Cell-therapy laboratories need to move genetic material into a patient's cells with short electric pulses. They work either on one small sample or on a batch that passes through portion by portion. They need a benchtop flow electroporation instrument with a peristaltic pump. An operator in gloves loads it from the front and starts stored programs on it.

The liquid stays in our own sterile disposables, whose sizes are fixed:
- The static cartridge has a T-shaped end: stem 10 mm wide, head 14.4 mm, height 24.4 mm. It enters 19.5 mm, with a 9 mm long electrode on each side of the stem at its inner end.
- The flow chamber holds a steel electrode. It has two 4 mm plugs, 19 mm long, set 38 mm apart both across and down.
- Two liquid lines are silicone, 1.6 mm bore and 3.2 mm outside. One air line is 2.4 by 4.0 mm.
- Two 150 mL bags hang by an eye. A flat air bag, 80 mm high, stays beside the instrument.

The maker is a small laboratory-instrument builder. Steel mould tools are ruled out at this number, and one fitter builds each instrument.

| Need | Target or limit |
|---|---|
| Number | 100 a year |
| Bench space between runs, without cables | 250 wide, 500 deep, 550 mm high at most |
| Mass | 20 kg at most |
| Flow, drawing and pushing in turn | 8 mL/min on average |
| Pulses | up to 500 V and 250 A |
| Load on each bag support | 3 N, twice a full bag |
| Force at any control or loading step | 30 N at most |
| Loss of power | both liquid lines shut; stored charge under 60 V in 10 s |
| Outlet without a disposable | both poles cut off |
| Mains | 100 to 240 V |
| Cleaning | wiped with 70% ethanol; spills kept from live parts |

The designer's answer:

**What the brief asks of the machine**

The pump draws a portion in, stops for the pulse, then pushes it out. An average of 8 mL/min therefore needs at least 16 mL/min while it runs. The hardest push on the front may reach 30 N at the dock. A live outlet must be impossible without a disposable, whatever the software does.

**Fitting the front into 250 mm**

1. *Stack the work areas.* A 7 inch display is 166 mm wide and the pump plate 95 mm. Side by side they take 261 mm, over the limit before any case wall. So the screen goes on top, then dock, selector, two valves and pump. The case is 203 mm wide, and 221 mm with the air-bag holder.

2. *Brace the bulkhead.* Floor and bulkhead are one bent sheet of 1.9 mm steel. Standing alone, the bulkhead would give about 11 mm under 30 N at dock height (F L³/3EI, L 293 mm, 196 mm wide, windows ignored). A welded box would be stiff but hard to wire. A bolted steel spine ties the bulkhead to the rear panel instead. It also carries the charger and the 200 x 170 mm pulse board, for which the floor has no room left.

3. *Fold the bag supports.* Fixed arms would break the width limit. Two aluminium hooks lie flush in the hood and swing out 90°. Sprung balls press into 45° dimples 9 mm from the pivot. Without friction they hold 2 x 19.7 x 9 / 53 = 6.7 N at the barb, against 3 N.

**Pumping air through a tube that loads from the front**

4. *Eight rollers.* The shoe presses the tube over about 130°. Four rollers, 90° apart, would at times leave only one seal. Eight, 45° apart, always leave at least two. They are acetal, 12 mm in diameter, on steel pins in a 50 mm rotor.

5. *Flow.* The 2.4 mm bore has 4.5 mm² and lies at a radius of 23.8 mm, which gives 0.68 mL a turn. If the rollers' footprints take half, 16 mL/min needs 47 rpm.

6. *A shoe that drops.* The gap at the rollers is 1.3 mm, or 0.81 of two tube walls. With a fixed track, a 4.0 mm tube would have to be wound in past each roller. The aluminium shoe hinges down 11.6° and opens a way of 4.2 mm.

7. *A stop sets the gap.* A rigid cam would put its own errors into the 1.3 mm. Here a sprung plunger in the clamp knob lifts the shoe against a dowel pin. The spring gives 17.5 N/mm x 1.9 mm = 33 N; the tube needs an estimated 26 N.

**Lines that shut by themselves**

8. *Spring-closed pinch valves.* A solenoid that closes the line would open it when power fails, and a motor cam would stay where it stood. A spring therefore closes each valve with 9.7 N, to 1.2 mm for two walls of 1.6 mm. A solenoid of 18 N pulls it back 3 mm, to a 4.2 mm gap. A front button does the same by hand, against 13 N at most.

**Two outlets, dead when empty**

9. *Contacts.* The cartridge's electrodes lie on its sides, so two gold-plated bronze leaves press inward. Each gives 1.4 mm and bears with about 11 N. With an 18.4° ramp and 14° for friction, the cartridge takes 2 x 9.6 x tan 32.4° = 12 N to push in. The flow chamber plugs into two brass sockets sunk 8 mm below the dock's face.

10. *Interlock in the wiring.* A software lock could fail with the software. Instead, 24 V reaches the outlet relays only through the selector and a switch for the chosen outlet. One is a plunger in the slot's floor; the other is an inductive sensor that sees the chamber's steel electrode.

11. *High voltage.* A bought 600 V charger covers the 500 V, though not at 250 A. Its wiring is silicone cable rated for 1000 V. Without power, a relay on the pulse board drops out and drains the stored charge through resistors.

**Keeping spills out**

12. One unbroken pane covers the screen. A polyurethane seal, squeezed 0.4 mm, surrounds the dock, and silicone bungs close the leaves' wells. The hood's tongue is bonded under the steel cover, and foam tape seals its front edge at the roof.

**Making 100 a year**

- Chassis, spine, rear panel, cover, holder: laser-cut and bent steel, zinc-plated or powder-coated. They ask for one thickness each and reliefs at the bends.
- Hood, fascias, bezel: polyurethane cast in soft moulds, then painted. This gives coves and hook pockets without steel moulds; it asks for even walls and laid-in inserts.
- Dock: milled acetal, which insulates and takes threads.
- Face panel, pane, light ring: routed polycarbonate with round inside corners.
- Pump plate, shoe, knob, hooks: milled aluminium, anodised or, for the hooks, painted.
- Hub, rollers, plungers, sockets: turned from bar.
- Valve heads, retainers, selector, hook housings: sintered nylon, with play for the process.
- Bought: display, 24 V 200 W supply, charger, motor, solenoids, rotary switch, sensors, inlet, fan, fasteners.

**Order of assembly**

1. Press nuts, studs and standoffs into the chassis; fit the feet.
2. Fit USB socket and power button to the lower fascia; screw it on.
3. Build the pump on its plate; screw it on from the front.
4. Fit valves, selector and finished bezel to the upper fascia; screw it to the bulkhead from behind.
5. Slide the dock in from the front and screw it from behind.
6. Fit supply, control board, spine and rear panel.
7. Wire up before the cover goes on.
8. Join hood, hooks, holder and cover. Connect the cover's earth lead, lower the cover and screw it from below.

**Check against the brief**

| Target | Verdict |
|---|---|
| 100 a year | The large castings need only soft moulds. The number isn't shown yet: castings per mould and the fitter's hours per instrument are to be worked out |
| Bench space | Met: 221 x 448 x 493 mm, over holder and valve buttons |
| 20 kg | About 14 kg estimated, 8 of it sheet steel; to be weighed |
| 8 mL/min | 47 rpm worked out, without the stops for pulses; the speed that makes up for them is to be worked out, then tested with the tube |
| 500 V, 250 A | Each alone: to be tested, from a 600 V charger. Both at once: missed, as about 1 ohm of current-limiting resistors leaves 600 - 250 x 1 = 350 V. The charger must reach 500 + 250 x 1 = 750 V, plus what the capacitors lose during a pulse; capacitors, switches and drain resistors must be chosen to suit |
| 3 N on a support | Met: 6.7 N before it folds |
| 30 N by hand | Cartridge 12 N, valve 13 N, shoe 14 N, clamp knob 12 N a finger when greased and 24 N when dry, all worked out; chamber plugs, about 20 N, to be tested |
| Lines shut without power | Springs close them; tightness to be tested |
| Under 60 V in 10 s | To be tested |
| Empty outlet cut off | The wiring cuts the relays' 24 V; that both poles open is to be tested on each instrument |
| 100 to 240 V | Met: the supply is rated for 100 to 240 V |
| Ethanol and spills | Seals at screen, dock and roof; to be tested. The gaps round the pump plate, 0.5 mm, and round the valves' pinchers, 0.3 mm, have none yet: they need seals, or drains clear of live parts, before release |
| Disposables' sizes | Cartridge met, with 0.3 mm clear all round; 80 mm air bag met, in 82 mm. With the chamber against the dock's face, its plugs reach 19 - 8 = 11 mm into the sockets; whether that carries 250 A is to be tested |

**Weak spots**

- The clamp's ramp must stay greased. Dry, the knob needs an estimated 580 N mm. A knob 21.5 mm long would then take 580 / 19.1 = 30.4 N a finger, just over the limit. It is therefore 26.5 mm long, with the extra 5 mm at its lower end: 580 / 24.1 = 24 N.
- The contact leaves have no preload, so their force depends on the cartridge's width. We ask the buyer for its tolerance below; the least force is to be worked out from it.
- The solenoids are rated for 50% duty. Once a valve is open, the controller therefore lowers its current to 70%, which halves the 14 W to 7 W. Whether that holds against the spring's 13 N is to be tested.
- With both hooks out the instrument is 301 mm wide.

**To the buyer**

The model that follows still has the 600 V charger. It falls short of your 500 V at 250 A, so the instrument can't be released until a stronger charger is in, with a pulse board to suit. To choose them, we need to know the longest pulse you want at 250 A. The gaps round the pump plate and the pinchers must also be sealed or drained before release. For the contact leaves, please tell us the tolerance on the cartridge's 10 mm stem.

design.py (build123d, millimetres) builds the pieces and their assembly, and ends with product, the parts list, where each made piece names the folder of its shop programs. Its other words: bodies: what moves as one, the first standing still; joins: how the copies of a body hold; joints: a tree, each at 0 in the pose drawn; stops: copies that meet at the end of a range; followers: pushed along until they touch; springs: their two ends; order: each copy with the way it comes from, and how far; show: about six seconds of the product at work; carries: the load of its use; yearly: how many are made in a year; spec: the ratings, loads, sizes and flows of such a product; harnesses: wires and cables with their ends, holds and runs, cut to length. Part 1 of 3:

FILE: design.py
"""Benchtop flow electroporator: touch screen, chamber dock, two pinch valves and a peristaltic pump."""

from math import cos, radians, sin, tan

from build123d import *


UP, DOWN, LEFT, RIGHT, FRONT, BACK = (0, 0, 1), (0, 0, -1), (-1, 0, 0), (1, 0, 0), (0, -1, 0), (0, 1, 0)
ON, UNDER = (Align.CENTER, Align.CENTER, Align.MIN), (Align.CENTER, Align.CENTER, Align.MAX)
CUT, FLIP = Mode.SUBTRACT, Rot(180, 0, 0)
PLAY, PRESS, TAPPED = 0.1, 0.03, 9  # end play, interference, depth of blind threads


def grid(dx, dy, x=0, y=0):
    """The four corners of a dx by dy pattern about x, y."""
    return [(x + i * dx / 2, y + j * dy / 2) for j in (-1, 1) for i in (-1, 1)]


def polar(r, angle):
    return r * cos(radians(angle)), r * sin(radians(angle))


def facing(x, z, y=0):
    """A place whose z points out of the front and whose y points up."""
    return Plane((x, y, z), RIGHT, FRONT).location


def along(way, *point):
    return Plane(point, z_dir=way).location


# Case. The bulkhead's front is y = 0; the roof falls toward the back.
HALF, BOTTOM, SEAM, TOP, DEPTH, CORNER, ROOF_FALL, GAP = 101.5, 19, 170, 492, 383, 18, 2.3, 0.4
ROOF = Plane(Pos(0, 0, TOP) * Rot(90 - ROOF_FALL, 0, 0))
SKIN, FLANGE, FLANGE_SPAN = 1.52, 18, (14, 305)
HOOD_T, HOOD_LENGTH, HOOD_LEAN, HOOD_R = 3, 242, 5.5, 25
HOLDER_Y, HOLDER_Z, HOLDER_L, HOLDER_H, HOLDER_OUT, HOLDER_LIP, HOLDER_R = 95, 94.5, 114, 85, 18, 11, 7.5
HOLDER_STUDS = grid(80, 44)
LAP, RIB_Y, RIB_H = 15, 12, 9  # the hood's tongue under the cover, and the rib behind its front edge
LIP_HALF, LIP_TOP, LIP_T, LIP_L, ROOF_SEAL = HALF - HOOD_T - 0.3, TOP - HOOD_T - 2.25, 2, 10, (166, 6, 3)  # the fascia's lip under the hood
COVER_SCREWS = [(x, y) for x in (-90, 90) for y in (35, 160, 285)]
CLINCH_HOLE, STANDOFF_HOLE, STUD_FLANGE = {3: 4.2, 4: 5.4}, {3: 4.2, 5: 7.1}, 0.8

# Chassis and what it carries
SHEET, BEND_R, CHASSIS_HALF, REAR = 1.9, 2, 98, 378
FLOOR = BOTTOM - SHEET
FEET, REAR_SCREWS, FLOOR_EARTH, SPINE_EARTH = grid(142, 265, 0, 207.5), [(x, REAR - 13) for x in (-75, 0, 75)], (55, 270), (355, 275)
SPINE_X, SPINE_Z, SPINE_H, SPINE_EDGE, SPINE_APRON = 77, 295, 180, 95.5, 110
SPINE_SCREWS = [(SPINE_EDGE - 7, SPINE_Z + dz) for dz in (-75, 0, 75)]
SUPPLY_AT, SUPPLY, SUPPLY_HOLES = (-25, 258), (86, 130, 43), grid(64, 115)
CHARGER_Y, CHARGER, CHARGER_HOLES = 315, (70, 100, 30), grid(58, 88)
INLET_AT, INLET, INLET_SCREWS = (48, 95), (28, 48, 40), [(-20, 0), (20, 0)]
FAN_AT, FAN, FAN_HOLES = (-38, 135), (80, 80, 25), grid(71.5, 71.5)
NETWORK_AT = (30, 420)
BOARD_T, BOARD_LIFT = 1.6, 10
CONTROL_AT, CONTROL, CONTROL_HOLES = (0, 130), (130, 90), grid(120, 80)
PULSE_Y, PULSE, PULSE_HOLES = 155, (200, 170), grid(188, 158) + [(0, -79), (0, 79), (-94, -2)]
BULKHEAD_TIES, FLOOR_TIES = {"valves": [(26, 120), (0, 185)], "face": [(-75, 130), (-75, 265), (-75, 365)]}, [(-77, 225), (-77, 305)]
SPINE_TIES = {"USB": [(45, 150), (45, 250), (45, 350)], "pulse": [(190, 110), (235, 185)], "charger": [(265, 110), (330, 195)]}
INLET_TABS = {"L": (-8, 12), "N": (8, 12), "PE": (0, -12)}

# Fascias and bezel
NOSE, WALL, CHIN, COVE_Z, COVE_R, COVE_SLOPE = 20, 4, 8, 227.5, 37, 30
LOWER_BOSSES, UPPER_BOSSES = grid(174, 112, 0, 96), grid(174, 256, 0, 314)
PORT_X, PORT_Z, PORT_RECESS, RECESS, USB_Z, BUTTON_Z, BUTTON_TRAVEL = 60, 78.5, (38, 69), 1.5, 88, 58, 2
FACE = Plane(Pos(0, -52, 246.5) * Rot(90 - 4.5, 0, 0))  # the face panel's front, from the bezel's lower edge
BEZEL, BEZEL_T, BEZEL_R, BEZEL_CHIN, BEZEL_RIM, PANEL_T = (198, 247), 14, 16, 7, 2.5, 3
BEZEL_BOSSES, SHELF = grid(178, 196, 0, 128), 9
SCREEN_V, SCREEN, DISPLAY, DISPLAY_EARS = 179.5, (154, 92), (166, 104), grid(177, 60)
RING_V, RING, RING_R = 65.7, 101, 23
GLASS_T, DOCK_GAP, DOCK_SQUEEZE = 1, 1.6, 0.4
LED_BOARD, LED_HOLES = (124, 106), grid(114, 60)
SELECTOR_Z, SELECTOR_R, SELECTOR_SWING, SELECTOR_SEAT = 248.5, 25, 45, -29
SELECTOR_HUB, SELECTOR_SCREW, SWITCH_PEG = 7, 10.5, (0, 9)
CLICK_AT, CLICK_ROTOR, CLICK_LUG, CLICK_BALL, CLICK_SEAT = -5, (8.2, 5), (7, 2, 30), 3, 1.12  # the switch's rotor, its stop lug, and its two greased balls
NOTCH_R, NOTCH_FLANK = 9.6, 30  # the notched ring in the switch's case
CREST_R = NOTCH_R * cos(radians(NOTCH_FLANK)) / cos(radians(NOTCH_FLANK - SELECTOR_SWING / 2))
CLICK_R = NOTCH_R - CLICK_BALL / 2 / cos(radians(NOTCH_FLANK))

DOCK_Z, DOCK, DOCK_R, DOCK_L, DOCK_EDGE = 312, 87, 16, 52.5, 0.6
SLOT_SIDE, SLOT_DEPTH = [(5.3, -7.5), (5.3, 9), (7.5, 11), (7.5, 17.5)], 19.5
SOCKETS, SOCKET_MOUTH = [(-19, 21.5), (19, -16.5)], 8
SOCKET_SUNK, SOCKET_D, SOCKET_L, SOCKET_BORE, SOCKET_STUD, SOCKET_NECK, NECK_HOLE = 8, 7.9, 23, 19.5, 14, (5, 3), 4.9
DOCK_ROOM, DOCK_FLOOR, DOCK_SCREWS = 60, 17, grid(66, 66)
LEAF_X, LEAF_Y, LEAF_T, LEAF_W, LEAF_L, LEAF_SCREW = 6.5, 1, 0.91, 6.5, 25, 20  # each presses a cartridge 10 wide with 11 N
TIP_AT, TIP_D, TIP_H, TIP_R = 21.5, 6, 2.9, 3.5  # the dome leads the cartridge in
CARTRIDGE_L, CARTRIDGE_IN, CARTRIDGE_PLAY, ELECTRODE_L, ELECTRODE_GAP, ELECTRODE_RAMP = 32, 13.5, 0.3, 9, 3, (1.5, 4.5)  # the static cartridge
CARTRIDGE_HOME = CARTRIDGE_IN - SLOT_DEPTH
WELL_X, WELL_D, LEAF_SEAL, LEAF_SEAL_AT = LEAF_X + 1.2, 9, (10, 4), 2
FEELER_AT, FEELER_D, FEELER_L, FEELER_HEAD, FEELER_TRAVEL = (0, 13), 8, DOCK_L - SLOT_DEPTH - DOCK_FLOOR, 8, 1.5  # switch in the slot's floor, M8x1
SENSOR_AT, SENSOR_D, SENSOR_L, SENSOR_SUNK, SENSOR_THREAD = (-13, -14), 12, 45, DOCK_L - DOCK_FLOOR - 1.5, 26  # it sees the chamber's steel electrode, M12x1
DOCK_WELLS = [  # places, where they begin, diameter and depth, for the contact leaves, the inserts and the two switches
    ([(s * WELL_X, LEAF_Y) for s in (-1, 1)], DOCK_FLOOR, WELL_D, LEAF_L + 1.5), ([(s * LEAF_SCREW, LEAF_Y) for s in (-1, 1)], DOCK_FLOOR, 4, 8), (DOCK_SCREWS, 0, 5, 10),
    ([FEELER_AT], DOCK_FLOOR, FEELER_D - 1, FEELER_L + 4), ([SENSOR_AT], DOCK_FLOOR, SENSOR_D - 1, SENSOR_SUNK)]
DOCK_THREADS = [(FEELER_AT, FEELER_D, FEELER_L + 2), (SENSOR_AT, SENSOR_D, SENSOR_THREAD + 2)]

# Pinch valves, for silicone tube 1.6 x 3.2. Heights count from the boss's face.
VALVE_X, VALVE_Z, VALVE_Y, BOSS_D, HEAD_D, HEAD_L = 52, 202, -36.5, 47, 27, 17
PINCH_AT, PINCH_GAP, STROKE, PINCHER_D, PINCHER_T, PINCHER_HUB, PINCHER_L = 11, 1.2, 3, 15, 4, 6, 8
VALVE_SCREWS, PUSH_DROP, PUSH_TOP, PUSH_L, PUSH_CAP, PUSH_NECK = [(-11, 0), (11, 0)], 5, 28.5, 8, (10, 4), 6
PUSH_PIN = 20
PUSH_BORE = PINCH_AT - PINCHER_T + PUSH_PIN - PUSH_TOP + PUSH_L  # the button bottoms on the pin

# Pump, for silicone tube 2.4 x 4.0. Places count from the rotor's axis, heights from the plate's face.
ROTOR_X, ROTOR_Z, PLATE_T, PLATE_LIFT = -12.5, 116.5, 5, 12
PLATE_AT, PLATE, PLATE_R = (-5, -18), (95, 101), 6
PLATE_SCREWS, MOTOR_SCREWS = grid(69, 75, *PLATE_AT)[:3], grid(31, 31)  # NEMA 17
ROTOR_D, HUB_D, HUB_FOOT, HUB_DISC, HUB_T, CAGE_TOP, DISC_T, SET_SCREW_AT = 50, 16, 1, 13.5, 4, 36.5, 3, 7
ROLLERS, ROLLER_D, ROLLER_L, ROLLER_BORE, TUBE_GAP = [polar(18.5, 45 * k) for k in range(8)], 12, CAGE_TOP - HUB_DISC - HUB_T - 0.4, 4.1, 1.3
TRACK_R, RIM_R, WEB_R, SHOE_FOOT, SHOE_T, WEB_T = ROLLERS[0][0] + ROLLER_D / 2 + TUBE_GAP, 31, 38.5, 19, 12, 6
PIVOT, PIVOT_D, TAB_TOP, SHOE_DROP = (-42.5, -7), 6, 1.5, 11.6
TUBE_WAY, SHOE_EDGE = 4.2, 0.6  # clear way between the rotor and the open shoe, and its lead-in
POST_STEPS = [(15, 10), (10, SHOE_FOOT - PLAY), (PIVOT_D - 0.05, SHOE_FOOT + SHOE_T + PLAY)]
STOP_AT, PIN_HOLE, DISC_HOLE, HUB_BORE, MOTOR_PILOT = (32, TAB_TOP + 2), 4 - PRESS, 4.2, (5.02, 20), 22.1
KNOB_DROP, KNOB_FOOT, KNOB_L, KNOB_EDGE, BUSH_OUTSIDE = 57, 16, 24, 1.2, 12
SPIGOT_D, SPIGOT_L, BUSH_D = 8, KNOB_FOOT + PLATE_T + PLAY, 10
KNOB_SIDE, KNOB_SHOULDER, KNOB_OPEN = [(7.5, -11.5), (7.5, 1), (10, 11), (6, 15)], 4, 90
LOBE_X, SADDLE_Y, SADDLE_SLOPE = 8.5, -WEB_R - 0.3, 10  # the lobes are long, flat ramps, greased like the plunger
PLUNGER_AT, PLUNGER_D, PLUNGER_FOOT, PLUNGER_SEAT, ADJUSTER_TOP = SHOE_FOOT + SHOE_T / 2 - KNOB_FOOT, 4.9, 6.7, 9, -1
PLUNGER_L = round(KNOB_DROP + SADDLE_Y - PLUNGER_FOOT - PLUNGER_D / 2 * (1 / cos(radians(SADDLE_SLOPE)) - 1), 2)  # it seats in the saddle
PLUNGER_COLLAR, PLUNGER_BORES = (6.7, 2), [(8, 1 - KNOB_SIDE[0][1]), (6.8, PLUNGER_SEAT - KNOB_SIDE[0][1]), (PLUNGER_D + PLAY, 30)]
RETAINER_AT, RETAINER, JAW_GAP, JAW_T, JAW_TRAVEL = (27, 22.5), (14.5, 9.5, 24), 4, 5, 3
STEM_X, STEM_FOOT, JAW_HEAD, JAW_SEAT, RETAINER_SCREW, RETAINER_PEG = -3, 17.5, 5.5, 16, (4, 0), (0.6, 2.9)
STEM, JAW_GRIP = 5.8, 2.6

# Bag hooks. Sizes count from the pivot, which lies at the centre of the hood's corner.
HOOK_Y, HOOK_W, HOOK_L, HOOK_T, NOTCH = 69.5, 28, 67, 5, 8
HOOK_SWING, HOOK_HEEL, HOOK_HUB, BARB_X, BARB_W, HOUSING_W, HOUSING_BACK = 90, 135, 12.5, -1, 8, 40, 21.5
NAIL_LIP = (1.5, 5)
DETENT_R, DIMPLE_D, BALL_D, BALL_SEAT, DETENT_END = 9, 4.2, 4.5, 1.72, 36  # the ball nests in its spring
SHUT_FLANK, OPEN_FLANK = 20, 45  # 4 N unfold the hook, 8 to 12 N on its barb fold it
DIMPLES = [(polar(DETENT_R, a), DIMPLE_D / 2 * tan(radians(flank))) for a, flank in ((0, SHUT_FLANK), (-HOOK_SWING, OPEN_FLANK))]
BALL_AT = HOOK_W / 2 - DIMPLES[0][1] + BALL_D / 2 / cos(radians(SHUT_FLANK))

# Springs: wire, outside, active coils, fitted length, free length
SPRINGS = {
    "valve": (0.9, 13, 3, PINCH_AT - PINCHER_T + WALL, 20),
    "clamp": (1, 6.5, 3, PLUNGER_FOOT - ADJUSTER_TOP, 9.6),  # 33 N; the tube shuts under 14 and meets the stop under 26
    "jaw": (0.5, 4.1, 8, JAW_SEAT - JAW_HEAD, 14),
    "detent": (0.8, 4.5, 9, DETENT_END - 6 - BALL_AT - BALL_SEAT, 15.7),
    "switch": (0.5, CLICK_BALL, 16, 2 * (CLICK_R - CLICK_SEAT), 17.5),
}

# Where the sub-assemblies stand
PUMP = facing(ROTOR_X, ROTOR_Z, SHEET - PLATE_LIFT - PLATE_T)
KNOB = PUMP * Pos(0, -KNOB_DROP, KNOB_FOOT)
PLUNGER = KNOB * Pos(0, 0, PLUNGER_AT) * Rot(-90, 0, 0)
RETAINERS = [PUMP * Pos(s * RETAINER_AT[0], RETAINER_AT[1]) * Rot(0, 0, 90 - 90 * s) for s in (-1, 1)]
VALVES = [facing(s * VALVE_X, VALVE_Z, VALVE_Y) for s in (-1, 1)]
HOOKS = [Plane((s * (HALF - CORNER), HOOK_Y, TOP - CORNER - HOOK_Y * tan(radians(ROOF_FALL))), (s, 0, 0), (0, -s, 0)).location for s in (-1, 1)]
DETENT_SIDES = [Pos(DETENT_R, 0), Pos(DETENT_R, 0) * FLIP]
DETENTS = [hook * side for hook in HOOKS for side in DETENT_SIDES]
DOCK_PLACE = facing(0, DOCK_Z)
LEAVES = [DOCK_PLACE * Pos(0, LEAF_Y, DOCK_FLOOR) * Rot(0, 0, turn) for turn in (180, 0)]
FEELER, SENSOR = (DOCK_PLACE * Pos(*at, DOCK_FLOOR) for at in (FEELER_AT, SENSOR_AT))
CARTRIDGE = DOCK_PLACE * Pos(0, 0, DOCK_L - CARTRIDGE_IN)
SELECTOR = facing(0, SELECTOR_Z, SELECTOR_SEAT)
CLICKS = [SELECTOR * Rot(0, 0, -SELECTOR_SWING / 2) * along(side, 0, 0, CLICK_AT - WALL) for side in (LEFT, RIGHT)]
CLICK_SPRING = CLICKS[1] * Pos(0, 0, CLICK_SEAT - CLICK_R)
USB, BUTTON = (facing(PORT_X, z, RECESS - NOSE) for z in (USB_Z, BUTTON_Z))
SCREEN_PLACE = FACE.location * Pos(0, SCREEN_V)
LED_PLACE = FACE.location * Pos(0, RING_V + 0.8, -SHELF - BOARD_T)
CONTROL_PLACE = Pos(*CONTROL_AT, FLOOR + BOARD_LIFT)
PULSE_PLACE = Plane((SPINE_X + SHEET - BOARD_LIFT, PULSE_Y, SPINE_Z), FRONT, LEFT).location
CHARGER_PLACE = Plane((SPINE_X, CHARGER_Y, SPINE_Z), FRONT, LEFT).location
SUPPLY_PLACE = Pos(*SUPPLY_AT, BOTTOM)
INLET_PLACE, NETWORK_PLACE = (facing(*at, REAR) for at in (INLET_AT, NETWORK_AT))
FAN_PLACE = facing(*FAN_AT, REAR - SHEET)
HOLDER_PLACE = Plane((-HALF, HOLDER_Y, HOLDER_Z), FRONT, LEFT).location
COVER_EARTH = along(LEFT, HALF - SKIN, 330, 45)
EARTH_SEATS = [Pos(*FLOOR_EARTH, BOTTOM), along(RIGHT, SPINE_X + SHEET, *SPINE_EARTH), COVER_EARTH * Pos(0, 0, STUD_FLANGE)]
MOTOR_PLACE, NETWORK_SOCKET = PUMP * Pos(0, 0, -PLATE_T), NETWORK_PLACE * Rot(0, 180, 0)

# Sockets of the bought units: plug, and place on the unit (z out of the mouth, x along the pins)
MOUTH = {"JST VH 2": (8.3, 8.9, 7), "JST VH 3": (12.3, 8.9, 7), "JST VH 4": (16.2, 8.9, 7), "JST XH 4": (12.7, 6.1, 5), "JST PH 6": (14.2, 4.9, 4.5), "USB-A": (12.5, 5.1, 12), "RJ45": (11.9, 7, 13)}
PORTS = {
    "mains": ("JST VH 3", Pos(25, 55, SUPPLY[2])), "24 V": ("JST VH 4", Pos(0, -55, SUPPLY[2])), "motor": ("JST PH 6", Pos(0, -27, -43) * Rot(90, 0, 0)),
    "charger power": ("JST VH 2", Pos(-15, -50, 18) * Rot(90, 0, 0)), "charger control": ("JST XH 4", Pos(15, -50, 18) * Rot(90, 0, 0)),
    "display": ("JST XH 4", Pos(-40, -15, -32) * FLIP), "display USB": ("USB-A", Pos(42, -18, -32) * FLIP), "display network": ("RJ45", Pos(25, 0, -32) * FLIP),
    "USB": ("USB-A", Pos(0, 0, -26) * FLIP), "network": ("RJ45", Pos(0, 0, -26) * FLIP),
}


# ---------------------------------------------------------------- sheet work
def bent(points, t, radii):
    """The section of a sheet whose outside runs through points, turning left, with these outside radii."""
    with BuildSketch() as section:
        with BuildLine():
            FilletPolyline(*points, radius=radii)
            offset(amount=t, side=Side.LEFT)
        make_face()
    return section.sketch


def arch(t):
    """Sides and roof, t thick, longer than the case."""
    with BuildPart() as shell:
        with BuildSketch(ROOF.offset(30)):
            add(bent([(HALF, -TOP), (HALF, 0), (-HALF, 0), (-HALF, -TOP)], t, CORNER))
        extrude(amount=-DEPTH - 60)
    return shell.part


def hood_side(grow):
    """What the hood takes of the case, seen from the side."""
    above, knee = (ROOF.from_local_coords((0, v, -HOOD_LENGTH - grow)) for v in (10, -CORNER))
    heel = knee.Y - (knee.Z - SEAM + grow) * tan(radians(HOOD_LEAN))
    with BuildPart() as room:
        with BuildSketch(Plane.YZ) as side:
            Polygon((-grow, SEAM - grow), (heel, SEAM - grow), (knee.Y, knee.Z), (above.Y, above.Z), (-grow, TOP + 10), align=None)
            fillet(side.vertices().group_by(Axis.Y)[0].sort_by(Axis.X)[-1], HOOD_R + grow)
        extrude(amount=HALF + 1, both=True)
    return room.part


def make_cover():
    with BuildPart() as cover:
        add(arch(SKIN))
        with BuildSketch(Plane.YZ):
            with Locations((GAP, BOTTOM)):
                Rectangle(DEPTH - GAP, TOP, align=Align.MIN)
            with Locations((sum(FLANGE_SPAN) / 2, BOTTOM)):
                Rectangle(FLANGE_SPAN[1] - FLANGE_SPAN[0], 4 * SKIN, mode=CUT)
            with Locations([(FLANGE_SPAN[0] - 1, BOTTOM), (FLANGE_SPAN[1] + 1, BOTTOM)]):  # bend reliefs
                Rectangle(2, 9, mode=CUT)
        extrude(amount=HALF + 1, both=True, mode=Mode.INTERSECT)
        add(hood_side(GAP), mode=CUT)
        with BuildSketch(Plane.XZ.offset(-FLANGE_SPAN[0])):  # flanges that stand on the floor
            add(bent([(HALF - FLANGE, BOTTOM), (HALF, BOTTOM), (HALF, BOTTOM + 10)], SKIN, 2 * SKIN))
            mirror(about=Plane.YZ)
        extrude(amount=FLANGE_SPAN[0] - FLANGE_SPAN[1])
        with Locations([(x, y, BOTTOM) for x, y in COVER_SCREWS]):
            Hole(CLINCH_HOLE[4] / 2, 3)
        with Locations([HOLDER_PLACE * Pos(*at) for at in HOLDER_STUDS]):
            Hole(3, 3)
    return cover.part


def make_hood():
    with BuildPart() as lining:  # it thickens the wall behind the rib, and runs on as a tongue that is bonded under the cover
        add(arch(WALL))
        add(arch(SKIN), mode=CUT)
        add(hood_side(LAP), mode=Mode.INTERSECT)
        split(bisect_by=Plane.XZ.offset(-RIB_Y), keep=Keep.BOTTOM)
    with BuildPart() as rib:
        add(arch(RIB_H))
        with Locations((0, RIB_Y + HOOD_T / 2, SEAM)):
            Box(2 * HALF, HOOD_T, TOP, align=ON, mode=Mode.INTERSECT)
    with BuildPart() as hood:
        add(arch(HOOD_T))
        add(hood_side(0), mode=Mode.INTERSECT)
        split(bisect_by=Plane.XZ.offset(-GAP), keep=Keep.BOTTOM)
        add([lining.part, rib.part])
        for hook in HOOKS:
            with BuildSketch(Plane(hook)):  # level seat for the housing, which drains to the outside
                Circle(CORNER - 1.5)
                Rectangle(HOUSING_BACK, CORNER - 1.5, align=(Align.MAX, Align.MIN))
                split(bisect_by=Plane.XZ.offset(-4), keep=Keep.BOTTOM)
                add(housing_side(), mode=CUT)
            extrude(amount=HOUSING_W / 2, both=True)
            with BuildSketch(Plane(hook * Plane.ZY.offset(-CORNER).location)) as slot:  # with a bevelled finger notch below
                with Locations((0, -HOOK_L - NOTCH)):
                    RectangleRounded(HOOK_W + 2 * GAP, 110, 3, align=(Align.CENTER, Align.MIN))
            extrude(amount=CORNER + 11.5, mode=CUT)
            with Locations(hook):
                Cylinder(CORNER + GAP, HOOK_W + 2 * GAP, mode=CUT)
            inward, up = -Plane(hook).x_dir, Vector(UP)
            extrude(Pos(-2 * up) * slot.sketch, HOOD_T, dir=(inward + up).normalized(), mode=CUT)
    return hood.part


def make_holder():
    h, lip = HOLDER_H / 2, HOLDER_H / 2 - HOLDER_LIP
    with BuildPart() as holder:
        with BuildSketch(Plane.YZ):
            add(bent([(-lip, HOLDER_OUT), (-h, HOLDER_OUT), (-h, 0), (h, 0), (h, HOLDER_OUT), (lip, HOLDER_OUT)], SKIN, [HOLDER_R, 2 * SKIN, 2 * SKIN, HOLDER_R]))
        extrude(amount=HOLDER_L / 2, both=True)
        fillet([e for e in holder.edges().filter_by(Axis.Z) if abs(e.length - SKIN) < 0.01 and abs(abs(e.center().Y) - lip) < 0.01], 3)
    return holder.part


def wall_outline(half, top, r):
    """An upright panel that fits under the roof."""
    with BuildSketch() as outline:
        Rectangle(2 * half, top, align=(Align.CENTER, Align.MIN))
        fillet(outline.vertices().group_by(Axis.Y)[-1], r)
    return outline.sketch


def lip_outline(inset):
    return wall_outline(LIP_HALF - inset, LIP_TOP - inset, CORNER - HOOD_T - inset)


def tie_slots(places):
    """Pairs of slots with a bridge for a cable tie between them."""
    with BuildSketch() as slots:
        with Locations(places), GridLocations(7, 0, 2, 1):
            SlotOverall(7, 2.5, rotation=90)
    return slots.sketch


def make_chassis():  # floor and bulkhead
    with BuildPart() as chassis:
        with BuildSketch(Plane.YZ):
            add(bent([(0, TOP), (0, FLOOR), (REAR, FLOOR)], SHEET, BEND_R + SHEET))
        extrude(amount=CHASSIS_HALF, both=True)
        with BuildSketch(Plane.XZ):
            add(lip_outline(LIP_HALF - SPINE_EDGE))
            add(wall_outline(CHASSIS_HALF, SEAM - 2, 2))
        extrude(amount=-REAR, mode=Mode.INTERSECT)
        with BuildSketch(Plane.XZ):
            windows = [(0, 425, 120, 70), (0, DOCK_Z, DOCK_ROOM, DOCK_ROOM), (-59, DOCK_Z, 22, 36), (0, SELECTOR_Z, 30, 26), (ROTOR_X, ROTOR_Z - 4, 50, 60),
                       (PORT_X, PORT_Z - 3, 32, 64), (-VALVE_X, VALVE_Z, 34, 34), (VALVE_X, VALVE_Z, 34, 34)]
            for x, z, w, h in windows:
                with Locations((x, z)):
                    RectangleRounded(w, h, 8)
            with Locations(LOWER_BOSSES + UPPER_BOSSES + [(x, DOCK_Z + z) for x, z in DOCK_SCREWS]):
                Circle(2.25)
            with Locations([(ROTOR_X + x, ROTOR_Z + z) for x, z in PLATE_SCREWS]):
                Circle(STANDOFF_HOLE[5] / 2)
            with Locations(SPINE_SCREWS):
                Circle(2)
            add(tie_slots(sum(BULKHEAD_TIES.values(), [])))
        extrude(amount=-SHEET, mode=CUT)
        with BuildSketch(Plane.XY.offset(FLOOR)):
            for places, d in ((FEET, CLINCH_HOLE[4]), (COVER_SCREWS + REAR_SCREWS, 4.5), ([FLOOR_EARTH], 4)):
                with Locations(places):
                    Circle(d / 2)
            with Locations(CONTROL_AT), Locations(CONTROL_HOLES):
                Circle(STANDOFF_HOLE[3] / 2)
            with Locations(SUPPLY_AT), Locations(SUPPLY_HOLES):
                Circle(1.7)
            add(tie_slots(FLOOR_TIES))
        extrude(amount=SHEET, mode=CUT)
    return chassis.part


def make_rear_panel():
    half = HALF - SKIN - 0.5
    with BuildPart() as panel:
        with BuildSketch(Plane.YZ):
            add(bent([(REAR - 22, BOTTOM), (REAR, BOTTOM), (REAR, TOP)], SHEET, BEND_R + SHEET))
        extrude(amount=half, both=True)
        with BuildSketch(Plane.XZ):
            add(wall_outline(half, TOP - REAR * tan(radians(ROOF_FALL)) - SKIN - 0.5, CORNER - SKIN))
        extrude(amount=-REAR, mode=Mode.INTERSECT)
        with BuildSketch(Plane.XZ.offset(-REAR)):
            with Locations(INLET_AT):
                RectangleRounded(INLET[0] + 0.4, INLET[1] + 0.4, 2)
                with Locations(INLET_SCREWS):
                    Circle(CLINCH_HOLE[3] / 2)
            with Locations(FAN_AT):
                with GridLocations(0, 7, 1, 9):
                    SlotOverall(62, 4)
                with Locations(FAN_HOLES):
                    Circle(2.6)
            with Locations((-38, 400)), GridLocations(0, 7, 1, 11):  # air outlet
                SlotOverall(80, 4)
            with Locations(NETWORK_AT):
                Circle(11.2)
            with Locations(SPINE_SCREWS):
                Circle(2.25)
        extrude(amount=SHEET, mode=CUT)
        with Locations([(x, y, BOTTOM) for x, y in REAR_SCREWS]):
            Hole(CLINCH_HOLE[4] / 2, 3)
    return panel.part


def make_spine():  # ties bulkhead to rear panel and carries the high-voltage parts
    with BuildPart() as spine:
        with BuildSketch(Plane.XY.offset(SPINE_Z + SPINE_H / 2)):
            add(bent([(SPINE_EDGE, REAR - SHEET), (SPINE_X, REAR - SHEET), (SPINE_X, SHEET), (SPINE_EDGE, SHEET)], SHEET, BEND_R + SHEET))
        extrude(amount=-SPINE_H - SPINE_APRON)
        with BuildSketch(Plane.YZ):  # below the flanges hangs an apron, to which the wiring is tied
            with Locations([(y, SPINE_Z - SPINE_H / 2) for y in (0, REAR)]):
                RectangleRounded(36, 2 * SPINE_APRON, 4, align=(Align.CENTER, Align.MAX))
        extrude(amount=HALF, mode=CUT)
        with BuildSketch(Plane.YZ.offset(SPINE_X)):
            with Locations([(PULSE_Y - x, SPINE_Z + y) for x, y in PULSE_HOLES]):
                Circle(STANDOFF_HOLE[3] / 2)
            with Locations((CHARGER_Y, SPINE_Z)), Locations(CHARGER_HOLES):
                Circle(1.7)
            with Locations(SPINE_EARTH):
                Circle(2)
            add(tie_slots(sum(SPINE_TIES.values(), [])))
        extrude(amount=SHEET, mode=CUT)
        for y, d in ((SHEET, 4.5), (REAR - SHEET, CLINCH_HOLE[4])):
            with Locations([facing(x, z, y) for x, z in SPINE_SCREWS]):
                Hole(d / 2, 3)
    return spine.part


# ---------------------------------------------------------------- fascias and face
def lower_body(inset):
    with BuildPart() as body:
        with BuildSketch(Plane.XY.offset(BOTTOM)) as plan:
            Rectangle(2 * (HALF - inset), NOSE - inset, align=(Align.CENTER, Align.MAX))
            fillet(plan.vertices().group_by(Axis.Y)[0], CORNER - inset)
        extrude(amount=SEAM - GAP - BOTTOM - inset)
        split(bisect_by=Plane((0, 0, BOTTOM), z_dir=(0, CHIN, NOSE)).offset(inset))
    return body.part


def make_lower_fascia():
    with BuildPart() as room:
        add(lower_body(WALL))
        with BuildSketch(Plane.XZ):
            with Locations(LOWER_BOSSES):
                Circle(5.5)
        extrude(amount=NOSE, mode=CUT)
        with BuildSketch(Plane(PUMP).offset(-3)):  # collar round the pump plate
            with Locations(PLATE_AT):
                RectangleRounded(PLATE[0] + 9, PLATE[1] + 9, PLATE_R + 4.5)
        extrude(amount=NOSE, mode=CUT)
    with BuildPart() as fascia:
        add(lower_body(0))
        add(room.part, mode=CUT)
        with BuildSketch(Plane.XZ.offset(NOSE)):
            with Locations((ROTOR_X + PLATE_AT[0], ROTOR_Z + PLATE_AT[1])):
                RectangleRounded(PLATE[0] + 12, PLATE[1] + 13, 2 * PLATE_R)
            with Locations((PORT_X, PORT_Z)):
                RectangleRounded(*PORT_RECESS, 3)
        extrude(amount=-RECESS, taper=20, mode=CUT)
        with BuildSketch(Plane(PUMP)):
            with Locations(PLATE_AT):
                RectangleRounded(PLATE[0] + 1, PLATE[1] + 1, PLATE_R + 0.5)
        extrude(amount=NOSE, both=True, mode=CUT)
        for place, d in ((USB, 22.4), (BUTTON, 16.4)):
            with Locations(place):
                Hole(d / 2, WALL)
        with Locations([facing(*at) for at in LOWER_BOSSES]):  # cast-in inserts
            Hole(2.5, 8)
    return fascia.part


def upper_body(inset):
    """Upright between the valves, it sweeps forward in a cove to meet the bezel."""
    knee = (inset - NOSE, COVE_Z + inset * tan(radians(COVE_SLOPE)))
    dy, dz = polar(70, 180 - COVE_SLOPE)
    with BuildPart() as body:
        with BuildSketch(Plane.YZ) as side:
            Polygon((0, SEAM + inset), (0, TOP - inset), (knee[0] + dy, TOP - inset), (knee[0] + dy, knee[1] + dz), knee, (knee[0], SEAM + inset), align=None)
            fillet(side.vertices().sort_by_distance(knee)[0], COVE_R + inset)
        extrude(amount=HALF - inset, both=True)
        rims = [e for e in body.edges() if abs(e.center().X) > 1 and knee[0] + dy + 1 < e.center().Y < -1 and e.center().Z > SEAM + inset + 1]
        fillet(rims, CORNER - inset)
        split(bisect_by=FACE.offset(-BEZEL_T - inset), keep=Keep.BOTTOM)
        with Locations([valve * Pos(0, 0, -inset) for valve in VALVES]):
            Cone(BOSS_D / 2 + 1.5 - inset, BOSS_D / 2 - inset, -VALVE_Y - NOSE + 2, align=UNDER)
        if not inset:
            cones = body.faces().filter_by(GeomType.CONE)
            fillet([e for e in cones.edges() if e.geom_type != GeomType.LINE], 3)
    return body.part


def make_upper_fascia():
    with BuildPart() as room:
        add(upper_body(WALL))
        extrude(Plane.XZ * lip_outline(LIP_T), 4 * NOSE, mode=Mode.INTERSECT)
        with BuildSketch(Plane.XZ):
            with Locations(UPPER_BOSSES):
                Circle(5.5)
        extrude(amount=2 * NOSE, mode=CUT)
        with Locations(SELECTOR * Pos(0, 0, -WALL)):
            Cylinder(SELECTOR_R + 1 + WALL, NOSE, align=ON, mode=CUT)
    with BuildPart() as fascia:
        add(upper_body(0))
        add(room.part, mode=CUT)
        with BuildSketch(Plane.XZ):  # the lip guides the hood, and leads what enters the seam down the sides
            add(lip_outline(0))
            add(lip_outline(LIP_T), mode=CUT)
            Rectangle(2 * HALF, 2 * SEAM, mode=CUT)
        extrude(amount=-LIP_L)
        with Locations(SELECTOR):
            Cylinder(SELECTOR_R + 1, NOSE, align=ON, mode=CUT)
            Hole(4.7, WALL + 1)
            with Locations(SWITCH_PEG):
                Hole(1.6, WALL + 1)
        with BuildSketch(Plane.XZ):  # opening behind the bezel
            with Locations((0, 367)):
                RectangleRounded(140, 206, 8)
        extrude(amount=2 * NOSE, mode=CUT)
        with Locations(VALVES):
            Hole(PINCHER_D / 2 + 0.5, WALL)
            with Locations(VALVE_SCREWS):
                Hole(1.2, WALL)
        with Locations(FACE.offset(-BEZEL_T)), Locations(BEZEL_BOSSES):
            Hole(2.25, WALL)
        with Locations([facing(*at) for at in UPPER_BOSSES]):  # cast-in inserts
            Hole(2.5, 8)
    return fascia.part


SHELF_SCREWS = [(x, SCREEN_V + v) for x, v in DISPLAY_EARS] + [(x, RING_V + 0.8 + v) for x, v in LED_HOLES]


def panel_outline(inset):
    with BuildSketch() as outline:
        with Locations((0, BEZEL[1] / 2)):
            RectangleRounded(BEZEL[0] - 2 * inset, BEZEL[1] - 2 * inset, BEZEL_R - inset)
    return outline.sketch


def make_bezel():
    web = 2 * PANEL_T
    with BuildPart() as bezel:
        with BuildSketch():
            add(panel_outline(0))
        with BuildSketch(Plane.XY.offset(-BEZEL_T)):
            with Locations((0, (BEZEL[1] + GAP - BEZEL_CHIN) / 2)):
                RectangleRounded(2 * HALF, BEZEL[1] + GAP + BEZEL_CHIN, CORNER + 1)
        loft(ruled=True)
        fillet(bezel.edges().group_by(Axis.Z)[-1], 1)
        extrude(panel_outline(BEZEL_RIM - 0.2), -PANEL_T, mode=CUT)
        with BuildSketch(Plane.XY.offset(-web)):  # hollow back, and the notch for the selector
            add(panel_outline(3.5))
            Rectangle(22, 24)
        extrude(amount=-BEZEL_T, mode=CUT)
        for places, d, depth, insert in ((BEZEL_BOSSES, 10, BEZEL_T, (2.5, 8)), (SHELF_SCREWS, 8, SHELF, (2, 4))):
            with Locations([(x, v, -depth) for x, v in places]):
                Cylinder(d / 2, depth - web, align=ON)
                Cylinder(*insert, align=ON, mode=CUT)
        with BuildSketch():
            with Locations((0, SCREEN_V)):
                RectangleRounded(DISPLAY[0] + 1, DISPLAY[1] + 1, 2)
            with Locations((0, RING_V)):
                RectangleRounded(RING - 4, RING - 4, RING_R - 2)
        extrude(amount=-web, mode=CUT)
    return bezel.part


def face_outline():
    with BuildSketch() as outline:
        add(panel_outline(BEZEL_RIM))
        with Locations((0, RING_V)):
            RectangleRounded(RING + GAP, RING + GAP, RING_R + GAP / 2, mode=CUT)
    return outline.sketch


def make_face_glass():  # one pane over the screen, of hard-coated polycarbonate because of its square window
    with BuildPart() as glass:
        extrude(face_outline(), -GLASS_T)
    return glass.part


def make_face_panel():  # the dark backing of the glass
    with BuildPart() as panel:
        with BuildSketch():
            add(face_outline())
            with Locations((0, SCREEN_V)):
                RectangleRounded(SCREEN[0] + GAP, SCREEN[1] + GAP, 1.6, mode=CUT)
        extrude(amount=GLASS_T - PANEL_T)
    return panel.part


def round_dock(gap):
    """An outline in the leaning face, so far from the dock."""
    with BuildSketch() as outline:
        RectangleRounded(DOCK + 2 * gap, DOCK / FACE.y_dir.Z + 2 * gap, DOCK_R + gap)
    return outline.sketch


def make_light_ring():
    with BuildPart() as ring:
        with BuildSketch():
            RectangleRounded(RING, RING, RING_R)
            add(round_dock(DOCK_GAP), mode=CUT)
        extrude(amount=-PANEL_T)
    return ring.part


def make_dock_seal():  # translucent, so that it lights with the ring
    with BuildPart() as seal:
        with BuildSketch():
            add(round_dock(DOCK_GAP))
            add(round_dock(-DOCK_SQUEEZE), mode=CUT)
        extrude(amount=-PANEL_T)
    return seal.part


def make_selector():
    with BuildPart() as knob:
        with BuildSketch(Plane.XY.offset(1)):
            Circle(SELECTOR_R)
            split(bisect_by=Plane.XZ)
            Circle(10)
        extrude(amount=6.5)
        chamfer(knob.edges().group_by(Axis.Z)[-1], 0.8)
        with BuildSketch(Plane.YZ):  # the rib that a finger pushes
            Polygon((0, 7), (0, 15), (-12, 15), (1 - SELECTOR_R, 10), (1 - SELECTOR_R, 7), align=None)
        extrude(amount=2.5, both=True)
        with Locations((0, 0, 1)):
            Cylinder(SELECTOR_HUB, 14, align=ON)
            Cylinder(8, 3, align=ON, mode=CUT)  # clears the switch's nut
        with BuildSketch():  # for a 6 mm shaft with a flat
            Circle(3.1)
            split(bisect_by=Plane.XZ.offset(-1.6))
        extrude(amount=13.5, mode=CUT)
        with Locations(along(BACK, 0, 0, SELECTOR_SCREW)):
            Cylinder(1.6, 8, align=ON, mode=CUT)
        with Locations(along(BACK, 0, SELECTOR_HUB, SELECTOR_SCREW)):  # insert for the set screw
            Cylinder(2, 4, align=UNDER, mode=CUT)
    return knob.part


# ---------------------------------------------------------------- dock
def slot_outline():
    with BuildSketch() as slot:
        Polygon(*SLOT_SIDE, *[(-x, y) for x, y in reversed(SLOT_SIDE)], align=None)
        fillet(slot.vertices(), 2.1)
    return slot.sketch


def make_dock():
    with BuildPart() as dock:
        with BuildSketch():
            RectangleRounded(DOCK, DOCK, DOCK_R)
        extrude(amount=DOCK_L)
        with BuildSketch(Plane.XY.offset(DOCK_L)):
            add(slot_outline())
        extrude(amount=-SLOT_DEPTH, mode=CUT)
        with Locations([(*at, DOCK_L) for at in SOCKETS]):
            CounterBoreHole(NECK_HOLE / 2, SOCKET_MOUTH / 2, SOCKET_SUNK + SOCKET_L)
        chamfer(dock.edges().group_by(Axis.Z)[0] + dock.edges().group_by(Axis.Z)[-1], DOCK_EDGE)
        with BuildSketch():  # room for the terminals
            RectangleRounded(DOCK_ROOM, DOCK_ROOM, 8)
        extrude(amount=DOCK_FLOOR, mode=CUT)
        for places, floor, d, depth in DOCK_WELLS:
            with Locations([(*at, floor) for at in places]):
                Cylinder(d / 2, depth, align=ON, mode=CUT)
        for at, d, depth in DOCK_THREADS:
            with Locations((*at, DOCK_FLOOR)):
                Cylinder(d / 2, depth, align=ON, mode=CUT)
    return dock.part


def make_socket():  # 4 mm socket, 19 deep, with a knurled neck and an M4 stud
    with BuildPart() as socket:
        Cylinder(SOCKET_D / 2, SOCKET_L, align=UNDER)
        Cylinder(SOCKET_NECK[0] / 2, SOCKET_L + SOCKET_NECK[1], align=UNDER)
        Cylinder(2, SOCKET_L + SOCKET_STUD, align=UNDER)
        chamfer(socket.edges().group_by(Axis.Z)[0], 0.5)
        CounterSinkHole(2, 2.6, SOCKET_BORE, 90)
    return socket.part


def make_contact_leaf():
    with BuildPart() as leaf:
        with BuildSketch(Plane.XZ):
            add(bent([(LEAF_X, LEAF_L), (LEAF_X, -LEAF_T), (LEAF_SCREW + 5, -LEAF_T)], LEAF_T, LEAF_T + 1.9))
        extrude(amount=LEAF_W / 2, both=True)
        with Locations((LEAF_SCREW, 0)):
            Hole(1.6, 1)
    return leaf.part


def make_contact_tip():
    with BuildPart() as tip:
        with BuildSketch(Plane.XZ):
            Rectangle(TIP_D / 2, 2 * TIP_H, align=Align.MIN)
            with Locations((0, TIP_H - TIP_R)):
                Circle(TIP_R, mode=Mode.INTERSECT)
        revolve(axis=Axis.Z)
    return tip.part


def make_leaf_seal():  # squeezed into the leaf's well, it shuts the slot off from the terminals
    with BuildPart() as seal:
        with BuildSketch():
            Circle(LEAF_SEAL[0] / 2)
            with Locations((LEAF_X + LEAF_T / 2 - WELL_X, 0)):
                Rectangle(LEAF_T - 0.1, LEAF_W - 0.3, mode=CUT)
        extrude(amount=LEAF_SEAL[1])
    return seal.part


# ---------------------------------------------------------------- pinch valve
def make_valve_head():
    flange, tube = 4, 2.4
    with BuildPart() as head:
        with BuildSketch(Plane.XZ):
            Polygon((0, 0), (HEAD_D / 2, 0), (HEAD_D / 2, flange - 1), (12.5, flange), (11.5, HEAD_L - 2), (10, HEAD_L), (0, HEAD_L), align=None)
        revolve(axis=Axis.Z)
        Cylinder(PINCHER_D / 2 + 0.3, PINCH_AT, align=ON, mode=CUT)
        with BuildSketch(Plane.XY.offset(PINCH_AT - STROKE - 0.5)):  # the tube drops in behind the anvil and lies under two wings
            Circle(9)
            split(bisect_by=Plane.XZ.offset(tube), keep=Keep.BOTTOM)
            Rectangle(HEAD_D, 2 * tube)
        extrude(amount=HEAD_L, mode=CUT)
        with BuildSketch(Plane.XY.offset(flange + 1)):
            Polygon((0, 0), polar(20, 60), polar(20, 120), align=None)
        extrude(amount=HEAD_L, mode=CUT)
        with BuildSketch(Plane.XY.offset(PINCH_AT + PINCH_GAP + 0.8)):  # anvil
            with Locations((0, 1)):
                Circle(5)
                Rectangle(10, 10, align=(Align.CENTER, Align.MAX))
        extrude(amount=7)
        with Locations(along(BACK, 0, -tube - 1, PINCH_AT + PINCH_GAP + 1)):  # pinching ridge
            Cylinder(1, 8, align=ON)
        with BuildSketch(Plane.XY.offset(HEAD_L)):
            with Locations((0, -4)):
                SlotOverall(16.4, 6.6, rotation=90)
        extrude(amount=4, mode=CUT)
        with Locations((0, -PUSH_DROP)):
            Hole(1.75)
        with Locations([(*at, HEAD_L) for at in VALVE_SCREWS]):
            CounterBoreHole(1.2, 2.2, HEAD_L - 2)
    return head.part


def make_pincher():
    with BuildPart() as pincher:
        Cylinder(PINCHER_D / 2, PINCHER_T, align=UNDER)
        Cylinder(PINCHER_HUB / 2, PINCHER_L, align=UNDER)
        with Locations((0, 0, -PINCHER_L)):
            Cylinder(1.5, 5, align=ON, mode=CUT)  # M3 for the armature
        with Locations((0, -PUSH_DROP)):
            Hole(1.49)
    return pincher.part


def make_valve_button():
    with BuildPart() as button:
        Cylinder(PUSH_CAP[0] / 2, PUSH_CAP[1], align=UNDER)
        chamfer(button.edges().group_by(Axis.Z)[-1], 0.6)
        Cylinder(PUSH_NECK / 2, PUSH_L, align=UNDER)
        with Locations((0, 0, -PUSH_L)):
            Cylinder(1.475, PUSH_BORE, align=ON, mode=CUT)
    return button.part


# ---------------------------------------------------------------- pump
def on_plate(place, *at):
    """A point of a retainer, in the pump plate's x and y."""
    return tuple((PUMP.inverse() * place * Pos(*at)).position)[:2]


PLATE_SINKS = [(PLATE_SCREWS, 5.5, 9.6), (MOTOR_SCREWS, 3.4, 6.9)]
PLATE_HOLES = [([PIVOT], 4.1), ([on_plate(r, *RETAINER_SCREW) for r in RETAINERS], 3.1), ([on_plate(r, *RETAINER_PEG) for r in RETAINERS], 2.2)]


def make_pump_plate():
    with BuildPart() as plate:
        with BuildSketch():
            with Locations(PLATE_AT):
                RectangleRounded(*PLATE, PLATE_R)
        extrude(amount=-PLATE_T)
        for places, d, sink in PLATE_SINKS:
            with Locations(places):
                CounterSinkHole(d / 2, sink / 2, counter_sink_angle=90)
        for places, d in PLATE_HOLES + [([(0, 0)], MOTOR_PILOT), ([(0, -KNOB_DROP)], BUSH_D), ([STOP_AT], PIN_HOLE)]:
            with Locations(places):
                Hole(d / 2)
    return plate.part

def make_rotor_hub():
    with BuildPart() as hub:
        with Locations((0, 0, HUB_FOOT)):
            Cylinder(HUB_D / 2, CAGE_TOP - HUB_FOOT, align=ON)
            Cylinder(HUB_BORE[0] / 2, HUB_BORE[1], align=ON, mode=CUT)  # for the motor's shaft
        with BuildSketch(Plane.XY.offset(HUB_DISC)):
            Circle(ROTOR_D / 2)
            Circle(HUB_D / 2, mode=CUT)
            with Locations(ROLLERS):
                Circle(PIN_HOLE / 2, mode=CUT)
        extrude(amount=HUB_T)
        with Locations((0, 0, CAGE_TOP)):
            Hole(2.5, TAPPED)
        with Locations(along(BACK, 0, 0, SET_SCREW_AT)):  # M4 set screw on the shaft's flat
            Cylinder(2, HUB_D, align=ON, mode=CUT)
    return hub.part


def make_rotor_disc():
    with BuildPart() as disc:
        Cylinder(ROTOR_D / 2, DISC_T, align=ON)
        chamfer(disc.edges().group_by(Axis.Z)[-1], 0.4)
        Hole(2.6)
        with Locations(ROLLERS):
            Hole(DISC_HOLE / 2)
    return disc.part


def make_roller():
    with BuildPart() as roller:
        Cylinder(ROLLER_D / 2, ROLLER_L)
        Hole(ROLLER_BORE / 2)
    return roller.part


def make_shoe():
    end, arm, lug = PIVOT[0] - 6, PIVOT[1] + 5.5, PIVOT[1] - 6
    flare, mouth = polar(TRACK_R, -15), TRACK_R + 1.3
    lifted = Vector(PIVOT) - Vector(PIVOT).rotate(Axis.Z, SHOE_DROP)
    with BuildSketch() as track:  # it opens out at both ends, for the tube to enter
        Circle(TRACK_R)
        Polygon((0, 0), flare, (mouth, TAB_TOP), (0, TAB_TOP), align=None)
        with Locations(lifted):  # the rotor's place when the shoe is down
            Circle(ROTOR_D / 2 + TUBE_WAY)
        with Locations((0, TAB_TOP)):
            Rectangle(4 * WEB_R, WEB_R, align=(Align.CENTER, Align.MIN))
        with Locations((0, arm)):
            Rectangle(2 * WEB_R, WEB_R, align=(Align.MAX, Align.MIN))
        for corner, r in (((-RIM_R, arm), 2), (polar(TRACK_R, 210), 15), ((mouth, TAB_TOP), 1.5)):
            fillet(track.vertices().sort_by_distance(corner)[0], r)
    with BuildPart() as shoe:
        with BuildSketch():
            Circle(RIM_R)
            with Locations((end, arm)):
                Rectangle(24, 3.5, align=(Align.MIN, Align.MAX))
                Rectangle(6, arm - lug, align=(Align.MIN, Align.MAX))
                Rectangle(12, arm - PIVOT[1], align=(Align.MIN, Align.MAX))
            with Locations(PIVOT):
                Circle(6)
            with Locations((WEB_R + 1, TAB_TOP)):
                Rectangle(14, 4.5, align=Align.MAX)
            add(track.sketch, mode=CUT)
        extrude(amount=SHOE_T)
        chamfer(shoe.edges().group_by(Axis.Z)[-1], SHOE_EDGE)
        with BuildSketch(Plane.XY.offset((SHOE_T - WEB_T) / 2)) as web:
            Circle(WEB_R)
            crest = SADDLE_Y - LOBE_X * tan(radians(SADDLE_SLOPE))  # the plunger snaps past centre into the saddle between two lobes
            Polygon((-LOBE_X, 0), (-LOBE_X, crest), (0, SADDLE_Y), (LOBE_X, crest), (LOBE_X, 0), align=None)
            fillet(web.vertices().group_by(Axis.Y)[0], 1)
            fillet([v for v in web.vertices() if abs(Vector(v).length - WEB_R) < 0.01 and v.Y < -RIM_R], 1.3)
            with Locations((end, arm)):
                Rectangle(20, 17.5, align=(Align.MIN, Align.MAX))
            add(track.sketch, mode=CUT)
        extrude(amount=WEB_T)
        with Locations(PIVOT):
            Hole(PIVOT_D / 2)
    return shoe.part


def make_pivot_post():
    with BuildPart() as post:
        for d, h in POST_STEPS:
            Cylinder(d / 2, h, align=ON)
        with Locations(post.faces().sort_by(Axis.Z)[0], post.faces().sort_by(Axis.Z)[-1]):
            Cylinder(2, TAPPED, align=UNDER, mode=CUT)
    return post.part


def make_clamp_knob():
    with BuildPart() as knob:
        with BuildSketch() as side:
            Polygon(*KNOB_SIDE, *[(-x, y) for x, y in reversed(KNOB_SIDE)], align=None)
            fillet(side.vertices().sort_by(Axis.Y)[-4:], KNOB_SHOULDER)
        extrude(amount=KNOB_L)
        chamfer(knob.edges().group_by(Axis.Z)[-1], KNOB_EDGE)
        Cylinder(SPIGOT_D / 2 - 0.025, SPIGOT_L, align=UNDER)
        with Locations(knob.faces().sort_by(Axis.Z)[0]):
            Hole(2, TAPPED)
        with Locations(along(BACK, 0, KNOB_SIDE[0][1], PLUNGER_AT)):  # the plunger's bore, M8 at its lower end
            for d, h in PLUNGER_BORES:
                Cylinder(d / 2, h, align=ON, mode=CUT)
    return knob.part


def make_knob_bush():
    with BuildPart() as bush:
        Cylinder(BUSH_OUTSIDE / 2, KNOB_FOOT - PLAY, align=ON)
        Cylinder((BUSH_D + PRESS) / 2, PLATE_T, align=UNDER)
        Hole(SPIGOT_D / 2)
    return bush.part


def make_clamp_plunger():
    with BuildPart() as plunger:
        Cylinder(PLUNGER_D / 2, PLUNGER_L - PLUNGER_D / 2, align=ON)
        with Locations((0, 0, PLUNGER_L - PLUNGER_D / 2)):
            Sphere(PLUNGER_D / 2)
        Cylinder(PLUNGER_COLLAR[0] / 2, PLUNGER_COLLAR[1], align=ON)
    return plunger.part


def make_retainer():
    with BuildPart() as body:
        Box(*RETAINER, align=ON)
        with Locations((STEM_X, 0)):  # screw head, spring and stem
            for d, h in ((6, JAW_HEAD + JAW_TRAVEL), (4.4, JAW_SEAT), (3.2, STEM_FOOT)):
                Cylinder(d / 2, h, align=ON, mode=CUT)
        with Locations((STEM_X, 0, STEM_FOOT - 0.4)):
            Box(STEM + 0.6, STEM + 0.6, 10, align=ON, mode=CUT)
        with Locations(RETAINER_SCREW):
            Cylinder(1.15, 10, align=ON, mode=CUT)
        with Locations(RETAINER_PEG):
            Cylinder(1, 2.5, align=UNDER)
        with Locations([(1, s * RETAINER[1] / 2, 12.5) for s in (-1, 1)]):
            Box(8, 2, 9, mode=CUT)
    return body.part


def make_retainer_jaw():
    w, h, foot = RETAINER
    back, grip, nose = STEM_X + STEM / 2, foot + JAW_GRIP, foot + JAW_GAP
    with BuildPart() as jaw:
        with BuildSketch(Plane.XZ):  # the tube lies in the gap, behind a lip
            Polygon((-w / 2, foot), (back, foot), (back, grip), (4.5, grip), (5.3, grip - 0.8), (6.3, grip - 0.8), (w / 2, nose), (w / 2, nose + JAW_T), (-w / 2, nose + JAW_T), align=None)
        extrude(amount=h / 2, both=True)
        with Locations((STEM_X, 0, STEM_FOOT)):
            Box(STEM, STEM, foot - STEM_FOOT, align=ON)
            Cylinder(1.15, 11.5, align=ON, mode=CUT)
    return jaw.part


# ---------------------------------------------------------------- bag hook
def make_hook():
    back, lip, tip = CORNER - HOOK_T, CORNER - NAIL_LIP[0], NAIL_LIP[1] - HOOK_L
    with BuildPart() as hook:
        with BuildSketch() as side:
            Circle(CORNER)
            Polygon((0, 0), polar(40, HOOK_HEEL), polar(40, 225), (0, -40), (40, 0), align=None, mode=CUT)
            Circle(HOOK_HUB)
            Polygon((0, 0), (0, -HOOK_HUB), (back, -22), (back, tip), (lip, tip), (lip, -HOOK_L), (CORNER, -HOOK_L), (CORNER, 0), align=None)
            for corner, r in ((polar(HOOK_HUB, HOOK_HEEL), 3.3), ((0, -HOOK_HUB), 5), ((back, -22), 5), ((lip, tip), 3.3)):
                fillet(side.vertices().sort_by_distance(corner)[0], r)
        extrude(amount=HOOK_W / 2, both=True)
        with BuildSketch() as barb:  # takes the bag's eye
            with Locations((BARB_X, tip)):
                Rectangle(back - BARB_X, 15, align=Align.MIN)
            with Locations((back - 5, tip + 9)):  # the eye lies in this hollow, behind a nib
                Circle(5, mode=CUT)
            with Locations((back, tip + 9)):
                Rectangle(8, 10, align=(Align.MAX, Align.MIN), mode=CUT)
            fillet(barb.vertices().group_by(Axis.X)[0], 1.5)
        extrude(amount=BARB_W / 2, both=True)
        Hole(2.05)
        for at, depth in DIMPLES:  # detents, shut and open
            with Locations(Pos(*at, HOOK_W / 2), Pos(*at, -HOOK_W / 2) * FLIP):
                Cone(0, DIMPLE_D / 2, depth, align=UNDER, mode=CUT)
    return hook.part


def housing_side():
    face, foot = CORNER - WALL, -HOOK_L - NOTCH - 4
    with BuildSketch() as side:
        Polygon((face, foot), (face, face - 1.2), (-HOUSING_BACK, face - 1.2), (-HOUSING_BACK, -12), (BARB_X - 3, -28), (BARB_X - 3, foot), align=None)
        fillet(side.vertices().sort_by_distance((face, face))[0], face)
    return side.sketch


def make_hook_housing():
    foot, stop = -HOOK_L - NOTCH, HOOK_HEEL + HOOK_SWING
    with BuildPart() as housing:
        extrude(housing_side(), HOUSING_W / 2, both=True)
        with BuildSketch():  # the hook's heel stops against the step in this room
            Circle(CORNER + 0.5)
            Polygon(polar(16, stop), polar(30, stop), (BARB_X, -30), (BARB_X, -16), align=None, mode=CUT)
            with Locations((BARB_X, foot)):
                Rectangle(CORNER, -foot, align=Align.MIN)
        extrude(amount=HOOK_W / 2 + 0.3, both=True, mode=CUT)
        with Locations([side * Pos(0, 0, DETENT_END) for side in DETENT_SIDES]):
            Cylinder(5.5, DETENT_END - HOUSING_W / 2, align=UNDER)
            Cylinder(BALL_D / 2 + PLAY, DETENT_END, align=UNDER, mode=CUT)
            Cylinder(3.5, 8, align=UNDER, mode=CUT)  # for an M6 insert
        extrude(housing_side(), DETENT_END, both=True, mode=Mode.INTERSECT)
        Hole(2.015)
    return housing.part


# ---------------------------------------------------------------- springs and boards
def make_spring(kind):
    wire, outer, _, length, _ = SPRINGS[kind]
    with BuildPart() as spring:
        Cylinder(outer / 2, length, align=ON)
        Hole(outer / 2 - wire)
    return spring.part


def make_board(size, holes, window=0):
    with BuildPart() as board:
        with BuildSketch():
            RectangleRounded(*size, 3)
            if window:
                RectangleRounded(window, window, DOCK_R + 1, mode=CUT)
            with Locations(holes):
                Circle(1.6, mode=CUT)
        extrude(amount=BOARD_T)
    return board.part


def make_control_board():
    return make_board(CONTROL, CONTROL_HOLES)


def make_pulse_board():
    return make_board(PULSE, PULSE_HOLES)


def make_led_board():
    return make_board(LED_BOARD, LED_HOLES, DOCK + 2)


# ---------------------------------------------------------------- bought parts
def rod(d, z0, z1, bore=0):
    """Pins, studs, standoffs, washers and set screws."""
    with BuildPart() as part:
        with Locations((0, 0, z0)):
            Cylinder(d / 2, z1 - z0, align=ON)
        if bore:
            Hole(bore / 2)
    return part.part


def insert(d, length):
    return rod(d + 1, -length, 0, d)


def weld_stud(length):
    """M4, on a small flange."""
    with BuildPart() as stud:
        Cylinder(2, length, align=ON)
        Cylinder(2.75, STUD_FLANGE, align=ON)
    return stud.part
